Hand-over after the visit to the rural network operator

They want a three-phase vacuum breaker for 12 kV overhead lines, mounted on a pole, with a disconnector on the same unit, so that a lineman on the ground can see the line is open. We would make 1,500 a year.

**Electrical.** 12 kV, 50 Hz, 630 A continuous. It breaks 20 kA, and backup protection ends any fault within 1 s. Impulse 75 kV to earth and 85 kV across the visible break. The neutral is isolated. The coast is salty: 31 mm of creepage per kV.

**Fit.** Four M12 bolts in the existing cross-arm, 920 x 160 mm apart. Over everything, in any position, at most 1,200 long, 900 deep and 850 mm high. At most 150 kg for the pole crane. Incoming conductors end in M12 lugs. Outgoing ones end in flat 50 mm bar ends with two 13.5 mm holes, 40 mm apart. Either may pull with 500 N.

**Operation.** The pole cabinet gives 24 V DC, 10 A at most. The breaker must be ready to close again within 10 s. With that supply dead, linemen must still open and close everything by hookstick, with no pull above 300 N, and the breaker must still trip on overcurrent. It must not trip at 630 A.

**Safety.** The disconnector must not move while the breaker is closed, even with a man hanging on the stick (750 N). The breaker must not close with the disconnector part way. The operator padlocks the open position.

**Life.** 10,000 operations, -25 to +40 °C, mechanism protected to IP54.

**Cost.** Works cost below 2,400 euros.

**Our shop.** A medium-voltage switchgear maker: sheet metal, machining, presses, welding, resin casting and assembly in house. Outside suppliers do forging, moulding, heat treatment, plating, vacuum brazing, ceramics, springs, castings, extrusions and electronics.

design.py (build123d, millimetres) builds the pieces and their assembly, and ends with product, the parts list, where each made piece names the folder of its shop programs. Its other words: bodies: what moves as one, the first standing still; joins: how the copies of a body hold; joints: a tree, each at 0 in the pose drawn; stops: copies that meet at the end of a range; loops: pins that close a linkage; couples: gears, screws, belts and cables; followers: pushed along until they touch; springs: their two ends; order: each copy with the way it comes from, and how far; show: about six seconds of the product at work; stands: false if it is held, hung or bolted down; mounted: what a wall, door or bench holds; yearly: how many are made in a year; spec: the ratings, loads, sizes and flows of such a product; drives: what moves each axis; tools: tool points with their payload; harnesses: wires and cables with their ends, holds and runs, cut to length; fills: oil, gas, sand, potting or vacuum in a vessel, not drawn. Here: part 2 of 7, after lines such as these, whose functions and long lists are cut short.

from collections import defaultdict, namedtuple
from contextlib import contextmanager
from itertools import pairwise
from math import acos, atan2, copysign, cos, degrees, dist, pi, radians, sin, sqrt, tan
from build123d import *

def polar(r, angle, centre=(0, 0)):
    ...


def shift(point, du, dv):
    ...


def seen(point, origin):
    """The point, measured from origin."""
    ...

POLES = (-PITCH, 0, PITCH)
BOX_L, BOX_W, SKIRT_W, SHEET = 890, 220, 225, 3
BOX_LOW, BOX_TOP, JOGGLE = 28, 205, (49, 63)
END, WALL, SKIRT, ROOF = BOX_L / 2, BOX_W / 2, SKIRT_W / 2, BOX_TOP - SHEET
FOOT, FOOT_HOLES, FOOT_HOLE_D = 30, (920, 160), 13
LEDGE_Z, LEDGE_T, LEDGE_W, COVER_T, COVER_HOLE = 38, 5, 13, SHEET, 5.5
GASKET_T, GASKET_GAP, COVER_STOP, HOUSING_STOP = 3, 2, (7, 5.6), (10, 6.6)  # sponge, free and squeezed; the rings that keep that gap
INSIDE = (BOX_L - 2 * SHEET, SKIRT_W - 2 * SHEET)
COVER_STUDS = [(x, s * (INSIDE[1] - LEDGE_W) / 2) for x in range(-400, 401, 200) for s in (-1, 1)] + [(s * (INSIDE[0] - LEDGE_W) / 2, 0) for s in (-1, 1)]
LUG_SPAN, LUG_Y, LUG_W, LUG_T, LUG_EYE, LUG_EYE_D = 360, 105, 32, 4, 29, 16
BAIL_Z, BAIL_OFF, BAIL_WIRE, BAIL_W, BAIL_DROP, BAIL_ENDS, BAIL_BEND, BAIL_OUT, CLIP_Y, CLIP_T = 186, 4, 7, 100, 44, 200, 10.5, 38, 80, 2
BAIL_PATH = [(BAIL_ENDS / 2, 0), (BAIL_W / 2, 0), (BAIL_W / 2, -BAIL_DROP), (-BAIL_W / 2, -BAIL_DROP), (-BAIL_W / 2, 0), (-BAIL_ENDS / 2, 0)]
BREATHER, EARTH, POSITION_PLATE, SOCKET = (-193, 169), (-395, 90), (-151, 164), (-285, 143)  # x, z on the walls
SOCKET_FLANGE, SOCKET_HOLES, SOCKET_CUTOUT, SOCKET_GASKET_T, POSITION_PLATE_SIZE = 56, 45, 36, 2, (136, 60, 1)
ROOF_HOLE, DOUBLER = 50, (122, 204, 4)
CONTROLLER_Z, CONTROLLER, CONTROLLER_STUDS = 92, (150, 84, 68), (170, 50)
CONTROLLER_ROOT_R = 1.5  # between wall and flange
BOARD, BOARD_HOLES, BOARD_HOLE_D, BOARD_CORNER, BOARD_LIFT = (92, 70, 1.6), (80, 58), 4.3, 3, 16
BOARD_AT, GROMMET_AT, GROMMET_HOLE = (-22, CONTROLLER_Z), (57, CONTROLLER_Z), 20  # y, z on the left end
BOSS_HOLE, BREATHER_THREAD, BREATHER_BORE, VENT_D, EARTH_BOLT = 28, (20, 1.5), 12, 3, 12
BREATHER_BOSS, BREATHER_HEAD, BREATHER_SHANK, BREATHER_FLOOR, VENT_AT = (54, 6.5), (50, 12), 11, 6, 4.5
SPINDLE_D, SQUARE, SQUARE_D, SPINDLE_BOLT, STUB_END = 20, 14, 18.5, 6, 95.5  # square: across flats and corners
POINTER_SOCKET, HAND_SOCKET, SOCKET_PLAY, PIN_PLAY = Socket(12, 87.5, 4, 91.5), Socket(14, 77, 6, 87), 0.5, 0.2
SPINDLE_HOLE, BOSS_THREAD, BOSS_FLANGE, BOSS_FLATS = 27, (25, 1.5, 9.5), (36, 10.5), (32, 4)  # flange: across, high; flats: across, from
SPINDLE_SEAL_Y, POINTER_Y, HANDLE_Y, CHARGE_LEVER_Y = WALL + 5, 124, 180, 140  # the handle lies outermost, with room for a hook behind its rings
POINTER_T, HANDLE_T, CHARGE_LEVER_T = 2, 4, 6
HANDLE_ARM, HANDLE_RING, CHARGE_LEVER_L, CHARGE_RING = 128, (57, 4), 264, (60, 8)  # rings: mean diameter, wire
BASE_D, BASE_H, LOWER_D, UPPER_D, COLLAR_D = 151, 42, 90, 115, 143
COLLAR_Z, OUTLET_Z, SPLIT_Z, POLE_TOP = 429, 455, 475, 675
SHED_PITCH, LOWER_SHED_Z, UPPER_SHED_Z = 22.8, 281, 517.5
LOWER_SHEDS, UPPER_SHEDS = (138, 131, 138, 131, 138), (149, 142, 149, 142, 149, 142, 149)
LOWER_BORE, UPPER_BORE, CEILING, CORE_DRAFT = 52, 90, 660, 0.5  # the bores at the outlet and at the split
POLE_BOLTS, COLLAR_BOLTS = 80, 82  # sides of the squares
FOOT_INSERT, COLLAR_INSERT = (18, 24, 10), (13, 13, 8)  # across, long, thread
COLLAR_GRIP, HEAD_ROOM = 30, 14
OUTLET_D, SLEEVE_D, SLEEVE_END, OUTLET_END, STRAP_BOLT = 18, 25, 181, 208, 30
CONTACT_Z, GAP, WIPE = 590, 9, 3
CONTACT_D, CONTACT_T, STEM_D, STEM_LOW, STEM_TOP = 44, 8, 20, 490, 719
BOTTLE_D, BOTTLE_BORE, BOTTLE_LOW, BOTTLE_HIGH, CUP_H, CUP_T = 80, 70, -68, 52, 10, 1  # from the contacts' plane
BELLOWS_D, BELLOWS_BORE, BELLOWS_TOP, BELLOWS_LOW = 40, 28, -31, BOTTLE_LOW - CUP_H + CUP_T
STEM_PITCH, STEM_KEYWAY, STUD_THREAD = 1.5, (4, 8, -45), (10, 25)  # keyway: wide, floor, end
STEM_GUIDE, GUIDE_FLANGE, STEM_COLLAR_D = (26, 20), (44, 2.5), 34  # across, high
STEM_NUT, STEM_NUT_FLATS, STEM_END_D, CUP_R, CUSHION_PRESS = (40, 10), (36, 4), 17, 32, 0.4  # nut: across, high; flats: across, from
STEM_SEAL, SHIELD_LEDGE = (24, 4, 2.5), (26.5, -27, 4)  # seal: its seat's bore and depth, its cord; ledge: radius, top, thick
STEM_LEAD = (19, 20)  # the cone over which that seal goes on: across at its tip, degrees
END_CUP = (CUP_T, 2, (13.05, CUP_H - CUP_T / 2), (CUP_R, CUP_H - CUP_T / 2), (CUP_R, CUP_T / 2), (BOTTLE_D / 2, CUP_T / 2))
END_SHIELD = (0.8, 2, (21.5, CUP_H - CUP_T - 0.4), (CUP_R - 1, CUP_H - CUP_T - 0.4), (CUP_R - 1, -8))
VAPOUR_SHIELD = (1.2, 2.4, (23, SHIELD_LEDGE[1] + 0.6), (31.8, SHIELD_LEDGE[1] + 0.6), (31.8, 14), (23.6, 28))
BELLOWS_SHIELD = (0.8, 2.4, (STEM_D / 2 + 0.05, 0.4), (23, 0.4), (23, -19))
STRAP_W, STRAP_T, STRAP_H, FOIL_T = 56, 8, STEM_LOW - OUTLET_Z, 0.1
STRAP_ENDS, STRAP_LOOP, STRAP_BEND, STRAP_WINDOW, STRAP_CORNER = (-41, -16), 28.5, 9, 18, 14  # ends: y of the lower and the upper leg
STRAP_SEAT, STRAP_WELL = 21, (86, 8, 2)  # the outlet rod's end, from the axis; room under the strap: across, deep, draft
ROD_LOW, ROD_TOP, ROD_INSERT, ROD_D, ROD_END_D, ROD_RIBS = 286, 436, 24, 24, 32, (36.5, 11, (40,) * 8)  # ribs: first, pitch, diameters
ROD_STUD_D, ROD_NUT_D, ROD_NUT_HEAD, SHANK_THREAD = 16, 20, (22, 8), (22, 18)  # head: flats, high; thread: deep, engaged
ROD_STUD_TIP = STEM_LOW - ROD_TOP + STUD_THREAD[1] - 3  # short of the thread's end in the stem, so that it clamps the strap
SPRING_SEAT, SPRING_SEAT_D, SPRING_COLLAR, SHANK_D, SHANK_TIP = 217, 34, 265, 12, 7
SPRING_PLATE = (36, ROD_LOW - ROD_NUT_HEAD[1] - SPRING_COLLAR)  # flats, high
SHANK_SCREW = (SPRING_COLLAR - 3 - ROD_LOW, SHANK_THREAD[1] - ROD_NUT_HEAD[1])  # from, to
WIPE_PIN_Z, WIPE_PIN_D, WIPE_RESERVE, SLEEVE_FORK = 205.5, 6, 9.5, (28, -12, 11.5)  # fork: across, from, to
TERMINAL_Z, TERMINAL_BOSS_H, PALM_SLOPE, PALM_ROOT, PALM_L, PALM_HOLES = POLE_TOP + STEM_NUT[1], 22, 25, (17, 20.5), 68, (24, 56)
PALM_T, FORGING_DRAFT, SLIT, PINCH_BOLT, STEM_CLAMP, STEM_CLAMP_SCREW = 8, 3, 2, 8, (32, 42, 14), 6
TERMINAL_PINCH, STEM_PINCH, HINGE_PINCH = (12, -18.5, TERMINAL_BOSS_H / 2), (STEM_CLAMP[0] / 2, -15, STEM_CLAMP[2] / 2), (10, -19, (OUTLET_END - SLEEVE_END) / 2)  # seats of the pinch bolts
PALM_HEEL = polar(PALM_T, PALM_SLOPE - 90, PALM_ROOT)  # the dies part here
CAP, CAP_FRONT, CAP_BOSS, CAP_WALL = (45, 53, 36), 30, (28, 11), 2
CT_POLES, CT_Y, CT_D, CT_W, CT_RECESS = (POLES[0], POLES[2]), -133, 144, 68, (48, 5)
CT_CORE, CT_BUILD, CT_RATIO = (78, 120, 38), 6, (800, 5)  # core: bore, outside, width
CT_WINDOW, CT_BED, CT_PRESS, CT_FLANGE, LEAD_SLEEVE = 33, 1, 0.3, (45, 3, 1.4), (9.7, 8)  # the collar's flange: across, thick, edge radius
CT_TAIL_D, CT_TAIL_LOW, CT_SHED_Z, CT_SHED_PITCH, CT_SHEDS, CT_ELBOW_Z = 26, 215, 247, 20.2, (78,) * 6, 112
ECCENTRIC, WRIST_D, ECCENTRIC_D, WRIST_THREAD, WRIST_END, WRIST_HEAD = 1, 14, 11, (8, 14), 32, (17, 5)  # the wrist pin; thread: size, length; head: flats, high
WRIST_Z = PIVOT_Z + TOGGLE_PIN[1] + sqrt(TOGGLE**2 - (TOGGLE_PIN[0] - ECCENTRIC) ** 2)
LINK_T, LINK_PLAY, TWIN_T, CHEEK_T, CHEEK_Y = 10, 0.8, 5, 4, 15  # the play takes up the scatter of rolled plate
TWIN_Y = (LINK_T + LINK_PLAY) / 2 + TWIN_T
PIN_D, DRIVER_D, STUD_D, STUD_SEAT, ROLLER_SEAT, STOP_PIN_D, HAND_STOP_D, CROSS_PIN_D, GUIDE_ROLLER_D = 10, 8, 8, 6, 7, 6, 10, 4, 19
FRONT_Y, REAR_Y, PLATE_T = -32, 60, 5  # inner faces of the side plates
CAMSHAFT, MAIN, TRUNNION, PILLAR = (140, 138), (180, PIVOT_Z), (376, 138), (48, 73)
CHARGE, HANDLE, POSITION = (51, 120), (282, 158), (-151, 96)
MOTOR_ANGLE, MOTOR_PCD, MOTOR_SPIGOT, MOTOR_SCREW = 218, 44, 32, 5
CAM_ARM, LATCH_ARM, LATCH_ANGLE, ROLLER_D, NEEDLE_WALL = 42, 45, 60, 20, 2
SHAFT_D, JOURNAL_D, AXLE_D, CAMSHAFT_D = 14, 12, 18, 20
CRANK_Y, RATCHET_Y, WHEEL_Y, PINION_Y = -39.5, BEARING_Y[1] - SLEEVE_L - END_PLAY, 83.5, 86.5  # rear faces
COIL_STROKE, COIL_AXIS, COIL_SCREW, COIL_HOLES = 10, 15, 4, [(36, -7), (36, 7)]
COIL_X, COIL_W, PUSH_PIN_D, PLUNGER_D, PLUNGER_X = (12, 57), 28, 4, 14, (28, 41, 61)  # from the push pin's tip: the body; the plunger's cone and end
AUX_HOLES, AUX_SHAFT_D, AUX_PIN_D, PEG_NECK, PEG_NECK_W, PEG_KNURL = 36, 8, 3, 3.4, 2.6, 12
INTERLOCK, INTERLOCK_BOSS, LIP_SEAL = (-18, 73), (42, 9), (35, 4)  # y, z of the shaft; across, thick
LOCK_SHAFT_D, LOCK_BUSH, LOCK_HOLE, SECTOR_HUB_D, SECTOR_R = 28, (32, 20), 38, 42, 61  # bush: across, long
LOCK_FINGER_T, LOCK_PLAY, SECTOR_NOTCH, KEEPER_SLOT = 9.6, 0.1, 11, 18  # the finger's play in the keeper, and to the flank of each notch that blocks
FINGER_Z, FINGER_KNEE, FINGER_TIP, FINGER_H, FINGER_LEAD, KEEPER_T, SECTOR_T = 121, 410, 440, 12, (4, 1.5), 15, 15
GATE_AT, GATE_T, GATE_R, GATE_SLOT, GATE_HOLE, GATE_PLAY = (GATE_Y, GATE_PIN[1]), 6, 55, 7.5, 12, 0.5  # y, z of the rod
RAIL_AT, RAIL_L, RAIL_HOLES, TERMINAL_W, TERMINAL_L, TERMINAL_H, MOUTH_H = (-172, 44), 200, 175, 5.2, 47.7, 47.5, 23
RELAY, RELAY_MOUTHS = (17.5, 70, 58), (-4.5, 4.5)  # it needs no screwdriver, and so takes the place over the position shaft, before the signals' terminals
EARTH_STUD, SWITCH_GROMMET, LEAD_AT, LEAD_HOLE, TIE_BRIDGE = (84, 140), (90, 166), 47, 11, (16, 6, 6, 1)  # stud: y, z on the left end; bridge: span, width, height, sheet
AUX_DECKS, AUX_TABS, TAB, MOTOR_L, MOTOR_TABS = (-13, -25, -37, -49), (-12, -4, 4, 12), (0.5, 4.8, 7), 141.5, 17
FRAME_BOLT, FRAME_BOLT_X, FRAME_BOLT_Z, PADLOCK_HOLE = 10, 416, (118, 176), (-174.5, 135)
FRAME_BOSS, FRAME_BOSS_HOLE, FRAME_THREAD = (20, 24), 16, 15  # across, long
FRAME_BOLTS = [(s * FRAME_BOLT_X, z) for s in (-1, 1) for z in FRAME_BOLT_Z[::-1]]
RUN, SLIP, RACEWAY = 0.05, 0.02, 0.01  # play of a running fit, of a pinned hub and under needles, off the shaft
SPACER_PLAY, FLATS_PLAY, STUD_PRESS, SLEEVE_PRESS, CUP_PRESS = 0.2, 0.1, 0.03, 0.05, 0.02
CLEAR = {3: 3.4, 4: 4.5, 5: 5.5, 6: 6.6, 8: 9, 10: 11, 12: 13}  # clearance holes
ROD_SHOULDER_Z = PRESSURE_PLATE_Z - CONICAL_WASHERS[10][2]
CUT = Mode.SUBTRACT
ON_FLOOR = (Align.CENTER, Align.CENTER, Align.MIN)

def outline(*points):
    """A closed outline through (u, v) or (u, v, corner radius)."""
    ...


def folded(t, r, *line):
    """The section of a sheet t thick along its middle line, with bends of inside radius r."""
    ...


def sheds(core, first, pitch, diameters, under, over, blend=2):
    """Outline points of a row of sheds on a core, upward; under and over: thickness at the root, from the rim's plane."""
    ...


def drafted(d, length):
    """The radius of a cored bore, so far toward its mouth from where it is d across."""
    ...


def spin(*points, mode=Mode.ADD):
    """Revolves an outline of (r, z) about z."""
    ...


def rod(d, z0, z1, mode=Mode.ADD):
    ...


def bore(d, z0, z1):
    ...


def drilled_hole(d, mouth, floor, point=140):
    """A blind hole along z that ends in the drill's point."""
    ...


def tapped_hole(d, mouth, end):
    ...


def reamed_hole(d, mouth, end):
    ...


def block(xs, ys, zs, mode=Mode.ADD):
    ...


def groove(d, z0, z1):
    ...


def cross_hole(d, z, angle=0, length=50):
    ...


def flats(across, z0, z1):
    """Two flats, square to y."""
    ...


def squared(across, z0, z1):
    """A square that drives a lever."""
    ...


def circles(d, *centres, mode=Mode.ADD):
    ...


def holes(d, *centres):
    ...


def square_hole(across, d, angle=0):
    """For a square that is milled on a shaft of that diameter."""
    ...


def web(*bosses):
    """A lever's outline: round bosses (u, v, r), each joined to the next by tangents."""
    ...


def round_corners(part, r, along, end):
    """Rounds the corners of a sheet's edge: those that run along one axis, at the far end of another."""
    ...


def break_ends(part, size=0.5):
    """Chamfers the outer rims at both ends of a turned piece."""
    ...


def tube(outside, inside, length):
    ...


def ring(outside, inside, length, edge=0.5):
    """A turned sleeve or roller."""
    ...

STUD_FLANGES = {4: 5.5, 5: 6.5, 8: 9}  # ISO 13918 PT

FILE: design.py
def make_needle_bush(d):
    """A drawn cup full of needles, as wide as its bore. Drawn as one ring"""
    return ring(d + 2 * NEEDLE_WALL + 0.02, d, d)


# ---------------------------------------------------------------- bought units
NEEDLE_BEARING_BORE = 20  # shaft diameter, inside the needles
NEEDLE_BEARING_OD = 26  # outside diameter, once pressed in
NEEDLE_BEARING_L = 12  # width
NEEDLE_BEARING_NEEDLE = 2  # needle diameter
NEEDLE_BEARING_N = 26  # needles
NEEDLE_BEARING_WALL = 1.0  # cup wall


def make_needle_bearing_cup():
    with BuildPart() as cup:
        Cylinder(NEEDLE_BEARING_OD / 2, NEEDLE_BEARING_L)
        fillet(cup.edges().filter_by(GeomType.CIRCLE), 0.8 * NEEDLE_BEARING_WALL)  # drawn and rolled over
        Cylinder(NEEDLE_BEARING_OD / 2 - NEEDLE_BEARING_WALL, NEEDLE_BEARING_L - 2 * NEEDLE_BEARING_WALL, mode=Mode.SUBTRACT)
        Cylinder(NEEDLE_BEARING_BORE / 2 + 0.2 * NEEDLE_BEARING_NEEDLE, NEEDLE_BEARING_L, mode=Mode.SUBTRACT)  # the lips keep the cage in
    return Pos(0, 0, NEEDLE_BEARING_L / 2) * cup.part


def make_needle_bearing_needles():
    middle, room = (NEEDLE_BEARING_BORE + NEEDLE_BEARING_NEEDLE) / 2, NEEDLE_BEARING_L - 2 * NEEDLE_BEARING_WALL
    with BuildPart() as needles:
        Cylinder(middle + 0.25 * NEEDLE_BEARING_NEEDLE, room - 0.2)  # the cage
        Cylinder(middle - 0.2 * NEEDLE_BEARING_NEEDLE, room, mode=Mode.SUBTRACT)
        with PolarLocations(middle, NEEDLE_BEARING_N):
            Cylinder(NEEDLE_BEARING_NEEDLE / 2 - 0.01, room - 0.4 * NEEDLE_BEARING_NEEDLE - 0.6)
    return Pos(0, 0, NEEDLE_BEARING_L / 2) * needles.part


MICROSWITCH_L = 27.8  # body length
MICROSWITCH_H = 15.9  # body height
MICROSWITCH_T = 10.3  # body thickness
MICROSWITCH_HOLE = 3.1  # mounting holes
MICROSWITCH_HX = 22.2  # holes' distance along the body
MICROSWITCH_HY = 10.3  # holes' distance across the body
MICROSWITCH_PLUNGER = 6.3  # plunger's place along the body, from its middle
MICROSWITCH_FREE = 10.75  # plunger's top above the body's middle, free
MICROSWITCH_TAB = 4.8  # width of the push-on terminals
MICROSWITCH_TAB_T = 0.5  # terminals' thickness
MICROSWITCH_TAB_L = 8  # terminals' length


def make_microswitch_body():
    mid = MICROSWITCH_T / 2
    with BuildPart() as body:
        with Locations((0, 0, mid)):
            Box(MICROSWITCH_L, MICROSWITCH_H, MICROSWITCH_T)
        fillet(body.edges().filter_by(Axis.Z), 1)
        with Locations(*[(s * MICROSWITCH_HX / 2, -s * MICROSWITCH_HY / 2, mid) for s in (-1, 1)]):
            Cylinder(MICROSWITCH_HOLE / 2, MICROSWITCH_T, mode=Mode.SUBTRACT)
        with Locations((0, 0, MICROSWITCH_T)):
            Box(14, 8, 0.5, mode=Mode.SUBTRACT)  # the sunk field for the ratings
        with Locations(Location((MICROSWITCH_PLUNGER, MICROSWITCH_H / 2, mid), (90, 0, 0))):
            Cylinder(1.7, 12, mode=Mode.SUBTRACT)
        with Locations((-9, -MICROSWITCH_H / 2 - MICROSWITCH_TAB_L / 2 + 0.5, mid)):
            Box(MICROSWITCH_TAB_T, MICROSWITCH_TAB_L + 1, MICROSWITCH_TAB)  # common
        with Locations(*[(MICROSWITCH_L / 2 + MICROSWITCH_TAB_L / 2 - 0.5, y, mid) for y in (4.5, -1.5)]):
            Box(MICROSWITCH_TAB_L + 1, MICROSWITCH_TAB_T, MICROSWITCH_TAB)  # normally closed, normally open
        with Locations(Location((-9, -MICROSWITCH_H / 2 - MICROSWITCH_TAB_L + 3, mid), (0, 90, 0))):
            Cylinder(0.8, 3, mode=Mode.SUBTRACT)
        with Locations(Location((MICROSWITCH_L / 2 + MICROSWITCH_TAB_L - 3, 1.5, mid), (90, 0, 0))):
            Cylinder(0.8, 9, mode=Mode.SUBTRACT)
    return body.part


def make_microswitch_plunger():
    with BuildPart() as plunger:
        with Locations(Location((MICROSWITCH_PLUNGER, MICROSWITCH_FREE, MICROSWITCH_T / 2), (90, 0, 0))):
            Cylinder(1.6, 6, align=(Align.CENTER, Align.CENTER, Align.MIN))
        fillet(plunger.edges().group_by(Axis.Y)[-1], 1)
    return plunger.part


STANDOFF_M = 4  # thread, major diameter
STANDOFF_L = 15  # length
STANDOFF_AF = 7  # width across flats
STANDOFF_DEPTH = 7.5  # thread depth from each end; half of L where it runs right through


def make_standoff():
    up = (Align.CENTER, Align.CENTER, Align.MIN)
    with BuildPart() as standoff:
        Cylinder(0.59 * STANDOFF_AF, STANDOFF_L, align=up)
        chamfer(standoff.edges().filter_by(GeomType.CIRCLE), 0.08 * STANDOFF_AF)  # turned ends, which cut the hexagon's corners
        with BuildSketch():
            RegularPolygon(STANDOFF_AF / 2, 6, major_radius=False, rotation=30)
        extrude(amount=STANDOFF_L, mode=Mode.INTERSECT)
        with Locations((0, 0, 0), (0, 0, STANDOFF_L - STANDOFF_DEPTH)):
            Cylinder(STANDOFF_M / 2, STANDOFF_DEPTH, align=up, mode=Mode.SUBTRACT)  # threads, at their major diameter
    return standoff.part


def make_grommet(hole, sheet):
    r, inside = hole / 2, round(0.7 * hole) / 2
    with BuildPart() as part:
        spin((inside, -sheet - 3), (r - 0.5, -sheet - 3), (r + 0.8, -sheet), (r, -sheet), (r, 0), (r + 2.5, 0), (r + 2.5, 2, 1), (inside, 2, 1))
    return part.part


def make_motor_case():
    gearbox = 61.5
    with BuildPart() as part:
        spin((0, 4), (MOTOR_SPIGOT / 2 - SLIP, 4), (MOTOR_SPIGOT / 2 - SLIP, 0), (28, 0), (28, -gearbox), (26, -gearbox), (26, -MOTOR_L, 1.5), (0, -MOTOR_L))
        bore(JOURNAL_D + 0.1, -10, 4)
        with PolarLocations(MOTOR_PCD / 2, 4, 45):
            bore(MOTOR_SCREW, -10, 0)
        with Locations(*[(s * MOTOR_TABS, 0, -MOTOR_L - TAB[2] / 2) for s in (-1, 1)]):
            Box(*TAB)  # terminals
    return part.part


def make_motor_shaft():
    with BuildPart() as part:
        rod(JOURNAL_D, -10, 28)
        break_ends(part)
        cross_hole(CROSS_PIN_D, PINION_Y - 4 - REAR_Y)
    return part.part


def make_coil():
    """A release solenoid with a conical pole, in a closed steel body; the push pin's tip rests at x = 0."""
    (tip, heel, end), pin, r = PLUNGER_X, PUSH_PIN_D / 2 + RUN, PLUNGER_D / 2 + RUN
    with BuildPart() as part:
        block(COIL_X, (-COIL_W / 2, COIL_W / 2), (0, 2 * COIL_AXIS))
        chamfer(part.edges().filter_by(Axis.X), 1)
        room = outline((0, 0), (0, pin), (tip - COIL_STROKE, pin), (heel - COIL_STROKE, r), (end, r), (end, 0))
        revolve(Plane.XY.offset(COIL_AXIS) * room, Axis((0, 0, COIL_AXIS), (1, 0, 0)), mode=CUT)
        with Locations(*COIL_HOLES):
            bore(COIL_SCREW, 0, 6)
    return part.part


def make_plunger():
    (tip, heel, end), pin, r = PLUNGER_X, PUSH_PIN_D / 2, PLUNGER_D / 2
    with BuildPart() as part:
        half = outline((0, 0), (0, pin), (tip, pin), (heel, r), (end, r), (end, 0))
        revolve(Plane.XY.offset(COIL_AXIS) * half, Axis((0, 0, COIL_AXIS), (1, 0, 0)))
    return part.part


def make_auxiliary_switch():
    with BuildPart() as part:
        with BuildSketch():
            RectangleRounded(48, 48, 5)
        extrude(amount=-8)
        rod(40, -56, -8)
        for z in AUX_DECKS:  # each has a break and a make contact
            rod(46, z - 5, z + 5)
            block((-17, 17), (-23, 0), (z - 5, z + 5))
            with Locations(*[(x, -23 - TAB[2] / 2, z) for x in AUX_TABS]):
                Box(*TAB, rotation=(90, 0, 0))
        bore(8.1, -12, 0)
        with GridLocations(AUX_HOLES, AUX_HOLES, 2, 2):
            bore(4, -8, 0)
    return part.part


def make_auxiliary_rotor():
    with BuildPart() as part:
        rod(AUX_SHAFT_D - SLIP, -12, 18)
        cross_hole(AUX_PIN_D, 12)
    return part.part


def make_terminal_rail():
    with BuildPart() as part:
        extrude(Plane.YZ * folded(1, 0.8, (-17.5, 7), (-13, 7), (-13, 0.5), (13, 0.5), (13, 7), (17.5, 7)), RAIL_L / 2, both=True)
        with BuildSketch():
            with GridLocations(RAIL_HOLES, 0, 2, 1):
                SlotOverall(15, 6.2)
        extrude(amount=1, mode=CUT)
    return part.part


def make_rail_terminal():
    across = (-TERMINAL_W / 2, TERMINAL_W / 2)
    with BuildPart() as part:
        block(across, (-TERMINAL_L / 2, TERMINAL_L / 2), (0, 37))
        block(across, (-16.7, 16.7), (37, TERMINAL_H))
        block(across, (-16, 16), (0, 5.5), CUT)
        block(across, (-17.6, 17.6), (4.4, 5.5), CUT)  # foot for the 35 mm rail
        block(across, (-1.5, 1.5), (TERMINAL_H - 12, TERMINAL_H), CUT)  # shaft for a bridge
        for s in (-1, 1):
            block((-2, 2), (s * 16, s * 24), (MOUTH_H - 4, MOUTH_H + 4), CUT)
            with Locations((0, s * 11)):
                bore(3.8, TERMINAL_H - 10, TERMINAL_H)  # way to the screw
    return part.part


def make_pulse_relay():
    wide, long, high = RELAY
    across = (-wide / 2, wide / 2)
    with BuildPart() as part:
        block(across, (-long / 2, long / 2), (0, 40))
        block(across, (-22.5, 22.5), (40, high))
        block(across, (-16, 16), (0, 5.5), CUT)
        block(across, (-17.6, 17.6), (4.4, 5.5), CUT)  # foot for the 35 mm rail
        for x in RELAY_MOUTHS:
            for s in (-1, 1):
                block((x - 2, x + 2), (s * (long / 2 - 8), s * long / 2), (MOUTH_H - 4, MOUTH_H + 4), CUT)
    return part.part


def make_terminal_bridge(poles):
    with BuildPart() as part:
        block((-2, (poles - 1) * TERMINAL_W + 2), (-1.5, 1.5), (-12, 0))
    return part.part


def make_end_clip():
    across = (-TERMINAL_W / 2, TERMINAL_W / 2)
    with BuildPart() as part:
        block(across, (-24, 24), (0, 33))
        block(across, (-16, 16), (0, 5.5), CUT)
        block(across, (-17.5, 17.5), (4.5, 5.5), CUT)
    return part.part


def make_control_socket():
    with BuildPart() as part:
        with BuildSketch():
            RectangleRounded(SOCKET_FLANGE, SOCKET_FLANGE, 5)
            with GridLocations(SOCKET_HOLES, SOCKET_HOLES, 2, 2):
                Circle(2.25, mode=CUT)
        extrude(amount=4)
        rod(35, -20, 0)
        rod(39, 4, 24)
        bore(32, 8, 24)
    return part.part


def make_control_plug():
    """The angled plug; its cable leaves toward +y."""
    reach, bend = 84, 28
    with BuildPart() as part:
        with BuildLine(Plane.YZ):
            FilletPolyline((0, 30), (0, reach), (52, reach), radius=bend)
        with BuildSketch(Plane.XY.offset(30)):
            Circle(21)
        sweep()
        spin((0, 10), (25, 10, 1.5), (25, 32, 1.5), (0, 32))  # coupling ring
        with Locations(Plane((0, 0, reach), z_dir=(0, 1, 0))):
            rod(52, 52, 68)
            rod(30, 68, 87)
            bore(16, 70, 87)
        bore(39, 10, 24)
    return part.part


# ---------------------------------------------------------------- box
def square(sides, centre=(0, 0)):
    return [shift(centre, u * sides[0] / 2, v * sides[1] / 2) for u in (-1, 1) for v in (-1, 1)]


def make_box_shell():
    half = [(SKIRT - SHEET / 2, BOX_LOW), (SKIRT - SHEET / 2, JOGGLE[0]), (WALL - SHEET / 2, JOGGLE[1]), (WALL - SHEET / 2, BOX_TOP - SHEET / 2)]
    with BuildPart() as part:
        extrude(Plane.YZ * folded(SHEET, 4, *half, *[(-y, z) for y, z in half[::-1]]), END - SHEET, both=True)
        with BuildSketch(Plane.XY.offset(ROOF)):
            for x in POLES:
                circles(ROOF_HOLE, (x, 0))
                circles(CLEAR[10], *square((POLE_BOLTS, POLE_BOLTS), (x, 0)))
        extrude(amount=SHEET, mode=CUT)
        with BuildSketch(Plane.XZ):  # front wall
            circles(FRAME_BOSS_HOLE, *FRAME_BOLTS)
            circles(20.3, *[(x, CT_ELBOW_Z) for x in CT_POLES])  # gland hole M20
            circles(BOSS_HOLE, BREATHER)
        extrude(amount=SKIRT, mode=CUT)
        with BuildSketch(Plane.XZ):  # rear wall
            circles(SPINDLE_HOLE, CHARGE, CAMSHAFT, HANDLE, POSITION)
            circles(SOCKET_CUTOUT, SOCKET)
        extrude(amount=-SKIRT, mode=CUT)
    return part.part


def make_roof_doubler():
    """Leads the line's pull on a pole out to the walls"""
    with BuildPart() as part:
        with BuildSketch():
            RectangleRounded(*DOUBLER[:2], 8)
            holes(ROOF_HOLE, (0, 0))
            holes(CLEAR[10], *square((POLE_BOLTS, POLE_BOLTS)))
        extrude(amount=DOUBLER[2])
    return part.part


def end_plate(hole_d, hole_at):
    """The outer face lies on x = 0 and the foot points to +x."""
    side = [(WALL, 10), (WALL, 18), (SKIRT, BOX_LOW), (SKIRT, JOGGLE[0]), (WALL, JOGGLE[1]), (WALL, BOX_TOP, 3)]
    with BuildPart() as part:
        with BuildSketch(Plane.YZ):
            add(outline(*side, *[(-p[0], *p[1:]) for p in side[::-1]]))
            holes(hole_d, hole_at)
        extrude(amount=-SHEET)
        extrude(Plane.XZ * folded(SHEET, 4, (-SHEET / 2, 10), (-SHEET / 2, SHEET / 2), (FOOT, SHEET / 2)), WALL, both=True)
        with Locations(*[(FOOT_HOLES[0] / 2 - END, s * FOOT_HOLES[1] / 2) for s in (-1, 1)]):
            bore(FOOT_HOLE_D, 0, SHEET)
    return part.part


def make_right_end_plate():
    return end_plate(LOCK_HOLE, INTERLOCK)


def make_left_end_plate():
    return end_plate(GROMMET_HOLE, (-GROMMET_AT[0], GROMMET_AT[1]))


def bottom_sheet(t, open_middle, hole_d=0, play=0):
    with BuildPart() as part:
        with BuildSketch():
            RectangleRounded(INSIDE[0] - play, INSIDE[1] - play, 2)
            if open_middle:
                RectangleRounded(INSIDE[0] - 2 * LEDGE_W, INSIDE[1] - 2 * LEDGE_W, 4, mode=CUT)
            if hole_d:
                holes(hole_d, *COVER_STUDS)
        extrude(amount=t)
    return part.part


def make_ledge():
    return bottom_sheet(LEDGE_T, True)


def make_cover_gasket():
    return bottom_sheet(GASKET_T, True, COVER_STOP[0])


def make_bottom_cover():
    return bottom_sheet(COVER_T, False, COVER_HOLE, 1)


def make_cover_stop():
    return tube(*COVER_STOP, GASKET_GAP)


def make_housing_stop():
    return tube(*HOUSING_STOP, GASKET_GAP)


def make_socket_gasket():
    with BuildPart() as part:
        with BuildSketch():
            RectangleRounded(SOCKET_FLANGE + 1, SOCKET_FLANGE + 1, 5.5)
            holes(SOCKET_CUTOUT, (0, 0))
            holes(STUD_FLANGES[4], *square((SOCKET_HOLES, SOCKET_HOLES)))
        extrude(amount=SOCKET_GASKET_T)
    return part.part


def make_frame_boss():
    """Welded tight into the front wall from inside; its thread is blind, so that no water follows the bolt"""
    d, length = FRAME_BOSS
    with BuildPart() as part:
        rod(FRAME_BOSS_HOLE - 0.2, 0.2, SHEET)
        rod(d, SHEET, length)
        break_ends(part)
        tapped_hole(FRAME_BOLT, 0, FRAME_THREAD)
    return part.part


def make_lifting_lug():
    with BuildPart() as part:
        extrude(Plane.YZ * folded(LUG_T, 5, (-26, LUG_T / 2), (0, LUG_T / 2), (0, LUG_EYE)), LUG_W / 2, both=True)
        round_corners(part, 3, Axis.Z, -Axis.Y)
        with Locations(Plane((0, 0, LUG_EYE), z_dir=(0, 1, 0))):
            Cylinder(LUG_W / 2, LUG_T)
            Cylinder(LUG_EYE_D / 2, LUG_T, mode=CUT)
    return part.part


def make_bail():
    with BuildPart() as part:
        with BuildLine(Plane.YZ):
            FilletPolyline(*BAIL_PATH, radius=BAIL_BEND)
        with BuildSketch(Plane.XZ.offset(-BAIL_ENDS / 2)):
            Circle(BAIL_WIRE / 2)
        sweep()
    return part.part


def make_bail_clip():
    foot, side, crown = CLIP_T / 2, (BAIL_WIRE + CLIP_T) / 2 + 0.2, 2 * BAIL_OFF + CLIP_T / 2 + 0.1
    with BuildPart() as part:
        extrude(Plane.XZ * folded(CLIP_T, CLIP_T, (foot, -17), (foot, -side), (crown, -side), (crown, side), (foot, side), (foot, 17)), 15, both=True)
    return part.part


def wall_boss(outside, inside, high, hole=BOSS_HOLE, spigot=SHEET):
    with BuildPart() as part:
        spin((inside / 2, -spigot), (hole / 2 - 0.6, -spigot), (hole / 2 - 0.1, 0.5 - spigot), (hole / 2 - 0.1, 0), (outside / 2, 0), (outside / 2, high, 1), (inside / 2, high))
    return part.part


def make_spindle_boss():
    """A bulkhead bearing. It floats in the wall's hole until the spindle has centred it on the mechanism's shaft, and is then drawn tight"""
    (d, pitch, length), (flange, high) = BOSS_THREAD, BOSS_FLANGE
    with BuildPart() as part:
        rod(d, -length, 0)
        rod(flange, 0, high)
        break_ends(part, 1)
        groove(d - 2, -2 * pitch, 0)  # thread relief
        bore(SPINDLE_D, -length, high)
        flats(*BOSS_FLATS, high)
    return part.part


def make_interlock_boss():
    outside, high = INTERLOCK_BOSS
    with BuildPart() as part:
        add(wall_boss(outside, LOCK_BUSH[0], high, LOCK_HOLE, SHEET + KEEPER_T))
        bore(LIP_SEAL[0], high - LIP_SEAL[1], high)
    return part.part


def make_interlock_keeper():
    """Welded across the end plate. Its slot steadies the tip of the drive bar's finger, and its face backs the sector against a closing blow"""
    finger, end = seen((0, FINGER_Z), INTERLOCK), DOUBLER[1] / 2
    edge = [(-end, 90, 3), (-50, 90, 8), (-44, 44, 12), (8, 44, 12), (30, 90, 8), (end, 90, 3), (end, 120, 3), (0, 148, 40), (-end, 120, 3)]
    with BuildPart() as part:
        with BuildSketch():
            add(outline(*[(*seen(p, INTERLOCK), p[2]) for p in edge]))
            holes(LOCK_HOLE, (0, 0))
            holes(GATE_HOLE, seen(GATE_AT, INTERLOCK))
            with Locations(finger):
                SlotCenterToCenter(KEEPER_SLOT, LOCK_FINGER_T + 2 * LOCK_PLAY, 90, mode=CUT)
        extrude(amount=KEEPER_T)
    return part.part


def make_breather_boss():
    return wall_boss(BREATHER_BOSS[0], BREATHER_THREAD[0], BREATHER_BOSS[1])


def make_breather_cap():
    (d, pitch), (head, high), low = BREATHER_THREAD, BREATHER_HEAD, -BREATHER_SHANK
    with BuildPart() as part:
        spin((0, low), (d / 2 - 1, low), (d / 2, low + 1), (d / 2, 0), (head / 2, 0), (head / 2, high, 2), (0, high))
        groove(d - 2.3, -2 * pitch, 0)  # thread relief
        reamed_hole(BREATHER_BORE, low, BREATHER_FLOOR)
        with Locations(Plane((0, 0, VENT_AT), z_dir=(0, 1, 0))):
            bore(VENT_D, 0, head / 2)  # vent, downward
    return part.part


def make_breather_filter():
    with BuildPart() as part:
        rod(BREATHER_BORE + 0.05, 0, 3)
    return part.part


def make_earth_boss():
    return ring(28, EARTH_BOLT, 16)


def make_position_plate():
    with BuildPart() as part:
        with BuildSketch():
            RectangleRounded(*POSITION_PLATE_SIZE[:2], 2)
        extrude(amount=POSITION_PLATE_SIZE[2])
    return part.part


def make_tie_bridge():
    """Spot-welded; a cable tie passes under it"""
    span, wide, high, t = TIE_BRIDGE
    half = [(span / 2 + 9, t / 2), (span / 2, t / 2), (span / 2, high - t / 2)]
    with BuildPart() as part:
        extrude(Plane.XZ * folded(t, t, *half, *[(-x, z) for x, z in half[::-1]]), wide / 2, both=True)
    return part.part


def spindle(socket, seat, t):
    """Carries a shaft of the mechanism through the rear wall, to a square for a lever t thick; z runs outward."""
    with BuildPart() as part:
        rod(SPINDLE_D - RUN, socket.mouth, seat)
        rod(SQUARE_D, seat, seat + t - 0.2)
        break_ends(part)
        squared(SQUARE, seat, seat + t)
        tapped_hole(SPINDLE_BOLT, seat + t, seat + t - 13)
        groove(16, SPINDLE_SEAL_Y - 1.6, SPINDLE_SEAL_Y + 1.6)  # O-ring 16 x 2.5
        drilled_hole(socket.d + SOCKET_PLAY, socket.mouth, STUB_END + 1)  # loose on stub and pin: it passes on torque only
        cross_hole(socket.pin + PIN_PLAY, socket.pin_y)
    return part.part


def make_pointer_spindle():
    return spindle(POINTER_SOCKET, POINTER_Y, POINTER_T)


def make_handle_spindle():
    return spindle(HAND_SOCKET, HANDLE_Y, HANDLE_T)


def make_charging_spindle():
    return spindle(HAND_SOCKET, CHARGE_LEVER_Y, CHARGE_LEVER_T)


def make_pointer():
    with BuildPart() as part:
        with BuildSketch():
            web((0, 0, 14), (62, 0, 2))
            square_hole(SQUARE, SQUARE_D)
        extrude(amount=POINTER_T)
    return part.part


def make_switch_handle():
    with BuildPart() as part:
        with BuildSketch():
            Rectangle(2 * HANDLE_ARM - HANDLE_RING[0] + 6, 22)
            Circle(17)
            holes(sum(HANDLE_RING), (-HANDLE_ARM, 0), (HANDLE_ARM, 0))
            square_hole(SQUARE, SQUARE_D)
        extrude(amount=HANDLE_T)
    return part.part

def make_handle_ring():
    with BuildPart() as part:
        Torus(HANDLE_RING[0] / 2, HANDLE_RING[1] / 2)
    return part.part


def make_charging_lever():
    with BuildPart() as part:
        with BuildSketch():
            web((0, 0, 17), (CHARGE_LEVER_L, 0, 17))
            holes(sum(CHARGE_RING), (CHARGE_LEVER_L, 0))
            square_hole(SQUARE, SQUARE_D)
        extrude(amount=CHARGE_LEVER_T)
    return part.part


def make_charging_ring():
    with BuildPart() as part:
        Torus(CHARGE_RING[0] / 2, CHARGE_RING[1] / 2)
    return part.part


def make_controller_housing():
    wide, high, deep = CONTROLLER
    with BuildPart() as part:
        with BuildSketch():
            RectangleRounded(wide, high, 10)
        extrude(amount=deep, taper=1)
        fillet(part.edges().group_by(Axis.Z)[-1], 8)
        with BuildSketch():
            RectangleRounded(CONTROLLER_STUDS[0] + 16, high + 6, 8)
            holes(6, *square(CONTROLLER_STUDS))
        extrude(amount=3)
        flange = part.faces().filter_by(Plane.XY).sort_by(Axis.Z)[1]
        fillet(flange.inner_wires().sort_by(SortBy.LENGTH)[-1].edges(), CONTROLLER_ROOT_R)
        with BuildPart(mode=CUT) as room:
            with BuildSketch():
                RectangleRounded(wide - 6, high - 6, 7)
            extrude(amount=deep - 3, taper=1)
            fillet(room.edges().group_by(Axis.Z)[-1], 5)
    return part.part


def make_controller_gasket():
    with BuildPart() as part:
        with BuildSketch():
            RectangleRounded(CONTROLLER_STUDS[0] + 16, CONTROLLER[1] + 6, 8)
            RectangleRounded(CONTROLLER[0] - 6, CONTROLLER[1] - 6, 7, mode=CUT)
            holes(HOUSING_STOP[0], *square(CONTROLLER_STUDS))
        extrude(amount=GASKET_T)
    return part.part


def make_controller_board():
    """Fed by the transformers; it fires the overcurrent releases once a fault has outlasted an inrush"""
    with BuildPart() as part:
        with BuildSketch():
            RectangleRounded(*BOARD[:2], BOARD_CORNER)
            holes(BOARD_HOLE_D, *square(BOARD_HOLES))
        extrude(amount=BOARD[2])
    return part.part


# ---------------------------------------------------------------- poles
def insert_body(d, length, mode=Mode.ADD):
    """The waist keys it in the resin."""
    with BuildPart(mode=Mode.PRIVATE) as body:
        spin((0, 0), (d / 2, 0), (d / 2, 0.3 * length), (d / 2 - 1, 0.4 * length), (d / 2 - 1, 0.6 * length), (d / 2, 0.7 * length), (d / 2, length, 1.5), (0, length))
    add(body.part, mode=mode)


def cast_insert(d, length, thread):
    with BuildPart() as part:
        insert_body(d, length)
        bore(thread, 0, length)
    return part.part


def make_foot_insert():
    return cast_insert(*FOOT_INSERT)


def make_collar_insert():
    return cast_insert(*COLLAR_INSERT)


def make_screw_sleeve():
    """Cast into the lower housing's collar; the screw's head sinks into it from below"""
    top = SPLIT_Z - COLLAR_Z
    with BuildPart() as part:
        rod(13, 0, top)
        rod(17, 0, top - COLLAR_GRIP + 3)
        bore(CLEAR[COLLAR_INSERT[2]], 0, top)
        bore(HEAD_ROOM, 0, top - COLLAR_GRIP)
    return part.part


def insert_rooms(side, insert):
    with GridLocations(side, side, 2, 2):
        insert_body(*insert[:2], CUT)


def make_outlet_rod():
    """z runs outward from the pole's axis; the strap's seat faces +y."""
    with BuildPart() as part:
        spin((0, STRAP_SEAT), (15, STRAP_SEAT, 1), (15, 52, 3), (OUTLET_D / 2, 56, 3), (OUTLET_D / 2, OUTLET_END, 1), (0, OUTLET_END))
        block((-15, 15), (0, 15), (STRAP_SEAT, UPPER_BORE / 2), CUT)
        cross_hole(PINCH_BOLT, STRAP_BOLT, 90)
    return part.part


def make_lower_housing():
    collar, outlet, top = (z - BOX_TOP for z in (COLLAR_Z, OUTLET_Z, SPLIT_Z))
    along_outlet = Plane((0, 0, outlet), x_dir=(1, 0, 0), z_dir=(0, -1, 0))
    with BuildPart() as sleeve:
        spin((0, 60), (19, 60), (19, COLLAR_D / 2 - 1), (SLEEVE_D / 2, COLLAR_D / 2 + 3, 8), (SLEEVE_D / 2, SLEEVE_END), (0, SLEEVE_END))
    with BuildPart() as part:
        spin((drafted(LOWER_BORE, outlet), 0), (BASE_D / 2, 0), (BASE_D / 2, BASE_H, 18), (LOWER_D / 2, BASE_H, 8),
             *sheds(LOWER_D, LOWER_SHED_Z - BOX_TOP, SHED_PITCH, LOWER_SHEDS, 1.5, 4.5),
             (LOWER_D / 2, collar, 3), (COLLAR_D / 2, collar, 2), (COLLAR_D / 2, top), (UPPER_BORE / 2, top), (drafted(UPPER_BORE, outlet - top), outlet), (LOWER_BORE / 2, outlet))
        add(along_outlet * sleeve.part)
        extrude(Plane.YZ * outline((-42, collar), (-66, collar), (-42, collar - 32)), 5, both=True)  # gusset under the outlet
        spin((68, 0), (72.1, 0), (72.1, 2.3), (68, 2.3), mode=CUT)  # O-ring 136 x 3, outside the bolts
        spin((46.6, top), (49.4, top), (49.4, top - 1.5), (46.6, top - 1.5), mode=CUT)  # O-ring 94 x 2
        add(along_outlet * make_outlet_rod(), mode=CUT)
        with BuildSketch(Plane.XY.offset(outlet)):  # the strap sinks into this well as the contacts part
            Circle(STRAP_WELL[0] / 2)
            with Locations((0, 2 - STRAP_SEAT)):
                Rectangle(UPPER_BORE, UPPER_BORE, align=(Align.CENTER, Align.MAX), mode=CUT)
        extrude(amount=-STRAP_WELL[1], taper=STRAP_WELL[2], mode=CUT)
        with Locations((0, -STRAP_BOLT)):
            bore(PINCH_BOLT, outlet - 16, outlet)
        insert_rooms(POLE_BOLTS, FOOT_INSERT)
        with GridLocations(COLLAR_BOLTS, COLLAR_BOLTS, 2, 2):
            bore(13, collar, top)
            bore(17, collar, top - COLLAR_GRIP + 3)
    return part.part


def make_upper_housing():
    top, ceiling = POLE_TOP - SPLIT_Z, CEILING - SPLIT_Z
    with BuildPart() as part:
        spin((UPPER_BORE / 2, 0), (COLLAR_D / 2, 0), (COLLAR_D / 2, 12, 2), (UPPER_D / 2, 21, 4),
             *sheds(UPPER_D, UPPER_SHED_Z - SPLIT_Z, SHED_PITCH, UPPER_SHEDS, 1.5, 4.5),
             (UPPER_D / 2, top, 14), (STEM_D / 2 + 0.25, top), (STEM_D / 2 + 0.25, ceiling), (drafted(UPPER_BORE, -ceiling), ceiling, 5))
        bore(STEM_SEAL[0], top - STEM_SEAL[1], top)  # presses an O-ring 20 x 2.5 on the plain stem, below its thread
        insert_rooms(COLLAR_BOLTS, COLLAR_INSERT)
    return part.part


def make_cushion():
    """Moulded on the interrupter; the greased housing squeezes it, so that no air stays beside the ceramic"""
    ceiling, rim, lid = CEILING - CONTACT_Z, BOTTLE_HIGH + CUP_T, BOTTLE_HIGH + CUP_H
    foot, head = (drafted(UPPER_BORE + CUSHION_PRESS, SPLIT_Z - CONTACT_Z - z) for z in (BOTTLE_LOW, ceiling))
    wall, bend = CUP_R + CUP_T / 2, END_CUP[1]
    with BuildPart() as part:
        spin((BOTTLE_D / 2, BOTTLE_LOW), (foot, BOTTLE_LOW), (head, ceiling, 5.5), (STEM_COLLAR_D / 2, ceiling), (STEM_COLLAR_D / 2, lid), (wall, lid, bend + CUP_T), (wall, rim, bend), (BOTTLE_D / 2, rim))
    return part.part


def make_envelope():
    inner, outer, (ledge, seat, thick) = BOTTLE_BORE / 2, BOTTLE_D / 2, SHIELD_LEDGE
    with BuildPart() as part:
        spin((inner, BOTTLE_LOW), (outer, BOTTLE_LOW), (outer, BOTTLE_HIGH), (inner, BOTTLE_HIGH),
             (inner, seat, 1.5), (ledge, seat), (ledge, seat - thick, 1.5), (inner, seat - 2 * thick))  # the ledge carries the shield, well below the arc
    return part.part


def drawn_cup(sizes):
    with BuildPart() as part:
        revolve(Plane.XZ * folded(*sizes), Axis.Z)
    return part.part


def make_end_cup():
    """The rim lies on z = 0."""
    return drawn_cup(END_CUP)


def make_vapour_shield():
    """Further from the contacts than their gap is wide, and necked at both ends, so that no ceramic sees the arc."""
    return drawn_cup(VAPOUR_SHIELD)


def make_end_shield():
    """Nests in the end cup; its skirt keeps the field off the ceramic's brazed edge."""
    return drawn_cup(END_SHIELD)


def make_bellows_shield():
    return drawn_cup(BELLOWS_SHIELD)


def make_bellows():
    return tube(BELLOWS_D, BELLOWS_BORE, BELLOWS_TOP - BELLOWS_LOW)


def make_fixed_contact():
    """The face lies on z = 0; slanted slots drive the arc round it."""
    with BuildPart() as part:
        spin((0, 1), (7, 1), (8, 0), (CONTACT_D / 2, 0, 2), (CONTACT_D / 2, CONTACT_T, 2), (6, CONTACT_T), (6, CONTACT_T - 3), (0, CONTACT_T - 3))
        with BuildSketch():
            with PolarLocations(18, 4):
                SlotOverall(20, 2.5, rotation=35)
        extrude(amount=CONTACT_T, mode=CUT)
    return part.part


def make_moving_contact():
    """Of the other hand: the pair's slots lie over each other, and both drive the arc the same way round."""
    with BuildPart() as part:
        add(make_fixed_contact())
        mirror(about=Plane.XY, mode=Mode.REPLACE)
    return part.part


def make_fixed_stem():
    lid, shoulder, top = BOTTLE_HIGH + CUP_H, TERMINAL_Z - 0.5 - CONTACT_Z, STEM_TOP - CONTACT_Z
    lead = (STEM_D - STEM_LEAD[0]) / 2 / tan(radians(STEM_LEAD[1]))
    with BuildPart() as part:
        rod(11.9, CONTACT_T - 2.8, CONTACT_T)
        rod(26, CONTACT_T, lid)
        rod(STEM_COLLAR_D, lid, CEILING - CONTACT_Z)  # brazed on the end cup; it bears on the housing's ceiling
        spin((0, lid), (STEM_D / 2, lid), (STEM_D / 2, shoulder - lead), (STEM_LEAD[0] / 2, shoulder), (0, shoulder))  # lead-in for the O-ring, ISO 3601-2
        rod(STEM_END_D, lid, top)
        break_ends(part, 1)
    return part.part


def make_stem_nut():
    """Of brass, as the phase current passes through it. The terminal stands on it, so that the line's pull tilts against the housing and doesn't bend the soft stem"""
    with BuildPart() as part:
        add(ring(STEM_NUT[0], STEM_D, STEM_NUT[1]))
        flats(*STEM_NUT_FLATS, STEM_NUT[1])
    return part.part


def make_moving_stem():
    low, (wide, floor, end) = STEM_LOW - CONTACT_Z, STEM_KEYWAY
    with BuildPart() as part:
        rod(11.9, -CONTACT_T, 2.8 - CONTACT_T)
        rod(26, BELLOWS_TOP + 0.8, -CONTACT_T)
        rod(STEM_D, low, BELLOWS_TOP + 0.8)
        break_ends(part)
        tapped_hole(STUD_THREAD[0], low, low + STUD_THREAD[1])
        with BuildSketch(Plane.YZ.offset(floor)):  # keyway against twisting the bellows
            SlotCenterPoint((0, low), (0, end - wide / 2), wide)
        extrude(amount=wide, mode=CUT)
    return part.part


def make_stem_guide():
    (wide, floor, _), (d, high), (flange, t) = STEM_KEYWAY, STEM_GUIDE, GUIDE_FLANGE
    with BuildPart() as part:
        root = [(d / 2 + 2.4, 0), (d / 2 + 1.4, -0.8, 0.8), (d / 2, -0.8, 0.8)]  # the radius lies sunk, clear of the end cup
        spin((0, -t), (flange / 2, -t), (flange / 2, 0), *root, (d / 2 - high * tan(radians(1)), high), (0, high))
        with BuildSketch(Plane.XY.offset(high)):
            Circle(STEM_D / 2 + 0.1)
            with Locations((floor + 0.3, 0)):
                Rectangle(5, wide - 0.2, align=(Align.MIN, Align.CENTER), mode=CUT)  # key
            with Locations((STEM_D / 2 - 0.2, 0)), GridLocations(1, wide + 1.3, 1, 2):
                Circle(0.8)  # its root radii, sunk clear of the keyway's edges
        extrude(amount=-high - t, taper=-0.6, mode=CUT)
    return part.part


def pinch(thread, seat, y, z):
    """A slit toward -y, and the holes of a bolt across it: a spot face at x = seat, and the thread on the -x side."""
    block((-SLIT / 2, SLIT / 2), (-40, 0), (-1, 40), CUT)
    with Locations(Plane((0, y, z), z_dir=(1, 0, 0))):
        bore(thread, -20, 0)
        bore(CLEAR[thread], 0, 20)
        bore(2 * thread, seat, 20)


def make_stem_clamp():
    """Widens the stem's end for the strap, and takes the spanner that holds the stem while the drive rod is tightened."""
    wide, long, high = STEM_CLAMP
    with BuildPart() as part:
        Box(wide, long, high, align=ON_FLOOR)
        bore(STEM_D, 0, high)
        pinch(STEM_CLAMP_SCREW, *STEM_PINCH)
    return part.part


def make_flexible_strap():
    """Copper foils, welded solid and silvered at both ends; 304 mm2 pass the rod's window. It lies on the outlet's seat at z = 0."""
    low, high = STRAP_T / 2, STRAP_H - STRAP_T / 2
    with BuildPart() as part:
        extrude(Plane.YZ * folded(STRAP_T, STRAP_BEND, (STRAP_ENDS[0], low), (STRAP_LOOP, low), (STRAP_LOOP, high), (STRAP_ENDS[1], high)), STRAP_W / 2, both=True)
        chamfer(part.edges().filter_by(Axis.Z).group_by(Axis.Y)[0], STRAP_CORNER)
        bore(STRAP_WINDOW, 0, STRAP_T)
        bore(STUD_THREAD[0] + 0.5, STRAP_H - STRAP_T, STRAP_H)
        with Locations((0, -STRAP_BOLT)):
            bore(CLEAR[PINCH_BOLT], 0, STRAP_T)
    return part.part


def rod_anchor(d, face, way, mode=Mode.ADD):
    """The waisted end that is cast into the drive rod."""
    r = d / 2
    spin(*[(u, face + way * z) for u, z in ((0, 0), (r, 0), (r, 6), (r - 2, 8), (r - 2, 14), (r, 16), (r, ROD_INSERT - 3), (r - 3, ROD_INSERT), (0, ROD_INSERT))], mode=mode)


def make_drive_rod():
    length, end, neck = ROD_TOP - ROD_LOW, ROD_INSERT + 2, ROD_INSERT + 6
    with BuildPart() as part:
        spin((0, 0), (ROD_END_D / 2, 0, 2), (ROD_END_D / 2, end, 2), (ROD_D / 2, neck), *sheds(ROD_D, *ROD_RIBS, 2, 2, 1.5),
             (ROD_D / 2, length - neck), (ROD_END_D / 2, length - end, 2), (ROD_END_D / 2, length, 2), (0, length))
        rod_anchor(ROD_NUT_D, 0, 1, CUT)
        rod_anchor(ROD_STUD_D, length, -1, CUT)
    return part.part


def make_rod_stud():
    shoulder = ROD_SHOULDER_Z - ROD_TOP
    with BuildPart() as part:
        rod_anchor(ROD_STUD_D, 0, -1)
        rod(ROD_STUD_D, 0, shoulder)
        rod(STUD_THREAD[0], shoulder, ROD_STUD_TIP)
        chamfer(part.edges().sort_by(Axis.Z)[-1], 1)
    return part.part


def make_rod_nut():
    """Cast into the drive rod's lower end; a socket on its hexagon draws the rod tight in the moving stem."""
    af, high = ROD_NUT_HEAD
    with BuildPart() as part:
        rod_anchor(ROD_NUT_D, 0, 1)
        with BuildSketch():
            RegularPolygon(af / 2, 6, major_radius=False)
        extrude(amount=-high)
        tapped_hole(SHANK_D, -high, SHANK_THREAD[0] - high)
    return part.part


def make_rod_shank():
    """Screwed into the rod's nut by half turns, which bring the pole to its length on the bench."""
    pin = WIPE_PIN_Z - ROD_LOW
    with BuildPart() as part:
        rod(SHANK_D - RUN, pin - SHANK_TIP, SHANK_SCREW[1])
        break_ends(part, 1)
        cross_hole(WIPE_PIN_D, pin)
    return part.part


def make_spring_plate():
    """It is also the shank's lock nut: a box spanner, passed over sleeve and spring, jams it against the rod's nut before the pole's head goes on."""
    af, high = SPRING_PLATE
    with BuildPart() as part:
        with BuildSketch():
            RegularPolygon(af / 2, 6, major_radius=False)
            holes(SHANK_D, (0, 0))
        extrude(amount=high)
    return part.part


def make_spring_sleeve():
    """The wrist pin passes at z = 0; the slot gives the wipe."""
    seat, pin, (d, low, throat) = SPRING_SEAT - WRIST_Z, WIPE_PIN_Z - WRIST_Z, SLEEVE_FORK
    with BuildPart() as part:
        rod(d, low, seat - 5)
        rod(SPRING_SEAT_D, seat - 5, seat)
        rod(19, seat, seat + 33)
        break_ends(part, 1)
        reamed_hole(SHANK_D, seat + 33, pin - SHANK_TIP - WIPE_RESERVE)
        flats(2 * TWIN_Y, low, throat)
        block((-d, d), (TWIN_T - TWIN_Y, TWIN_Y - TWIN_T), (low, throat), CUT)
        cross_hole(WRIST_THREAD[0], 0, 90)
        with Locations(Plane.XZ):
            bore(WRIST_D, 0, d)
        with BuildSketch(Plane.YZ):
            with Locations((0, pin + (WIPE - WIPE_RESERVE) / 2)):
                SlotCenterToCenter(WIPE + WIPE_RESERVE, WIPE_PIN_D + FLATS_PLAY, rotation=90)
        extrude(amount=d, both=True, mode=CUT)
    return part.part


def palm_plane():
    """The underside of the top terminal's palm."""
    return Plane((0, *PALM_HEEL), x_dir=(1, 0, 0), z_dir=(0, *polar(1, 90 + PALM_SLOPE)))


def terminal_forging():
    back, parting = PALM_HEEL
    with BuildPart() as part:
        half = [(20, back, 3), (20, -2, 6), (13, -10, 3), (13, -27, 3)]
        flash_line = Plane.XY.offset(parting) * outline(*[(-u, v, r) for u, v, r in half], *half[::-1])
        for amount in (TERMINAL_BOSS_H - parting, -parting):
            extrude(flash_line, amount, taper=FORGING_DRAFT)
        rims = part.edges().group_by(Axis.Z)
        fillet(rims[0] + rims[-1], 1.5)
        with BuildPart():
            extrude(palm_plane() * outline((-20, -5), (20, -5), (20, PALM_L, 3), (-20, PALM_L, 3)), PALM_T, taper=FORGING_DRAFT)
            split(bisect_by=Plane.XY.offset(parting))
        nook = shift(PALM_HEEL, -0.1, 0.1)
        extrude(Plane.YZ * outline(polar(4, PALM_SLOPE, nook), (*nook, 4), polar(4, -90 - FORGING_DRAFT, nook), shift(nook, -3, 3)), 17, both=True)  # fillet under the palm
    return part.part


def make_top_terminal():
    """Seated on the stem's nut and pinched on its silvered end, with a palm for two lugs M12."""
    with BuildPart() as part:
        add(terminal_forging())
        with BuildSketch(palm_plane()):
            circles(CLEAR[12], *[(0, v) for v in PALM_HOLES])
        extrude(amount=PALM_T, mode=CUT)
        bore(STEM_END_D, 0, TERMINAL_BOSS_H)
        pinch(PINCH_BOLT, *TERMINAL_PINCH)
    return part.part


def make_terminal_cap():
    wide, deep, high = CAP
    back = deep - CAP_FRONT
    with BuildPart() as part:
        block((-wide / 2, wide / 2), (-CAP_FRONT, back), (0, high))
        fillet(part.edges().filter_by(Axis.Z) + part.edges().group_by(Axis.Z)[-1], 1.5)
        spin((0, high), (CAP_BOSS[0] / 2, high), (CAP_BOSS[0] / 2, high + CAP_BOSS[1], 1), (0, high + CAP_BOSS[1]))
        block((CAP_WALL - wide / 2, wide / 2 - CAP_WALL), (CAP_WALL - CAP_FRONT, back), (0, high - CAP_WALL), CUT)  # open at the back for the palm
        bore(STEM_END_D - 0.3, high - CAP_WALL, STEM_TOP - POLE_TOP)
    return part.part


# ---------------------------------------------------------------- current transformers; z is the ring's axis, and the tail runs to -y
def ct_ring(build, mode=Mode.ADD):
    inside, outside, wide = CT_CORE
    r0, r1, z = inside / 2 - build, outside / 2 + build, wide / 2 + build
    spin(*[(*p, build) if build else p for p in ((r0, -z), (r1, -z), (r1, z), (r0, z))], mode=mode)


def make_ct_core():
    with BuildPart() as part:
        ct_ring(0)
    return part.part


def make_ct_winding():
    with BuildPart() as part:
        ct_ring(CT_BUILD)
        ct_ring(0, CUT)
        with Locations(Plane.XZ):
            bore(LEAD_SLEEVE[1], CT_CORE[1] / 2 - 1, CT_D / 2)  # both ends leave here
    return part.part
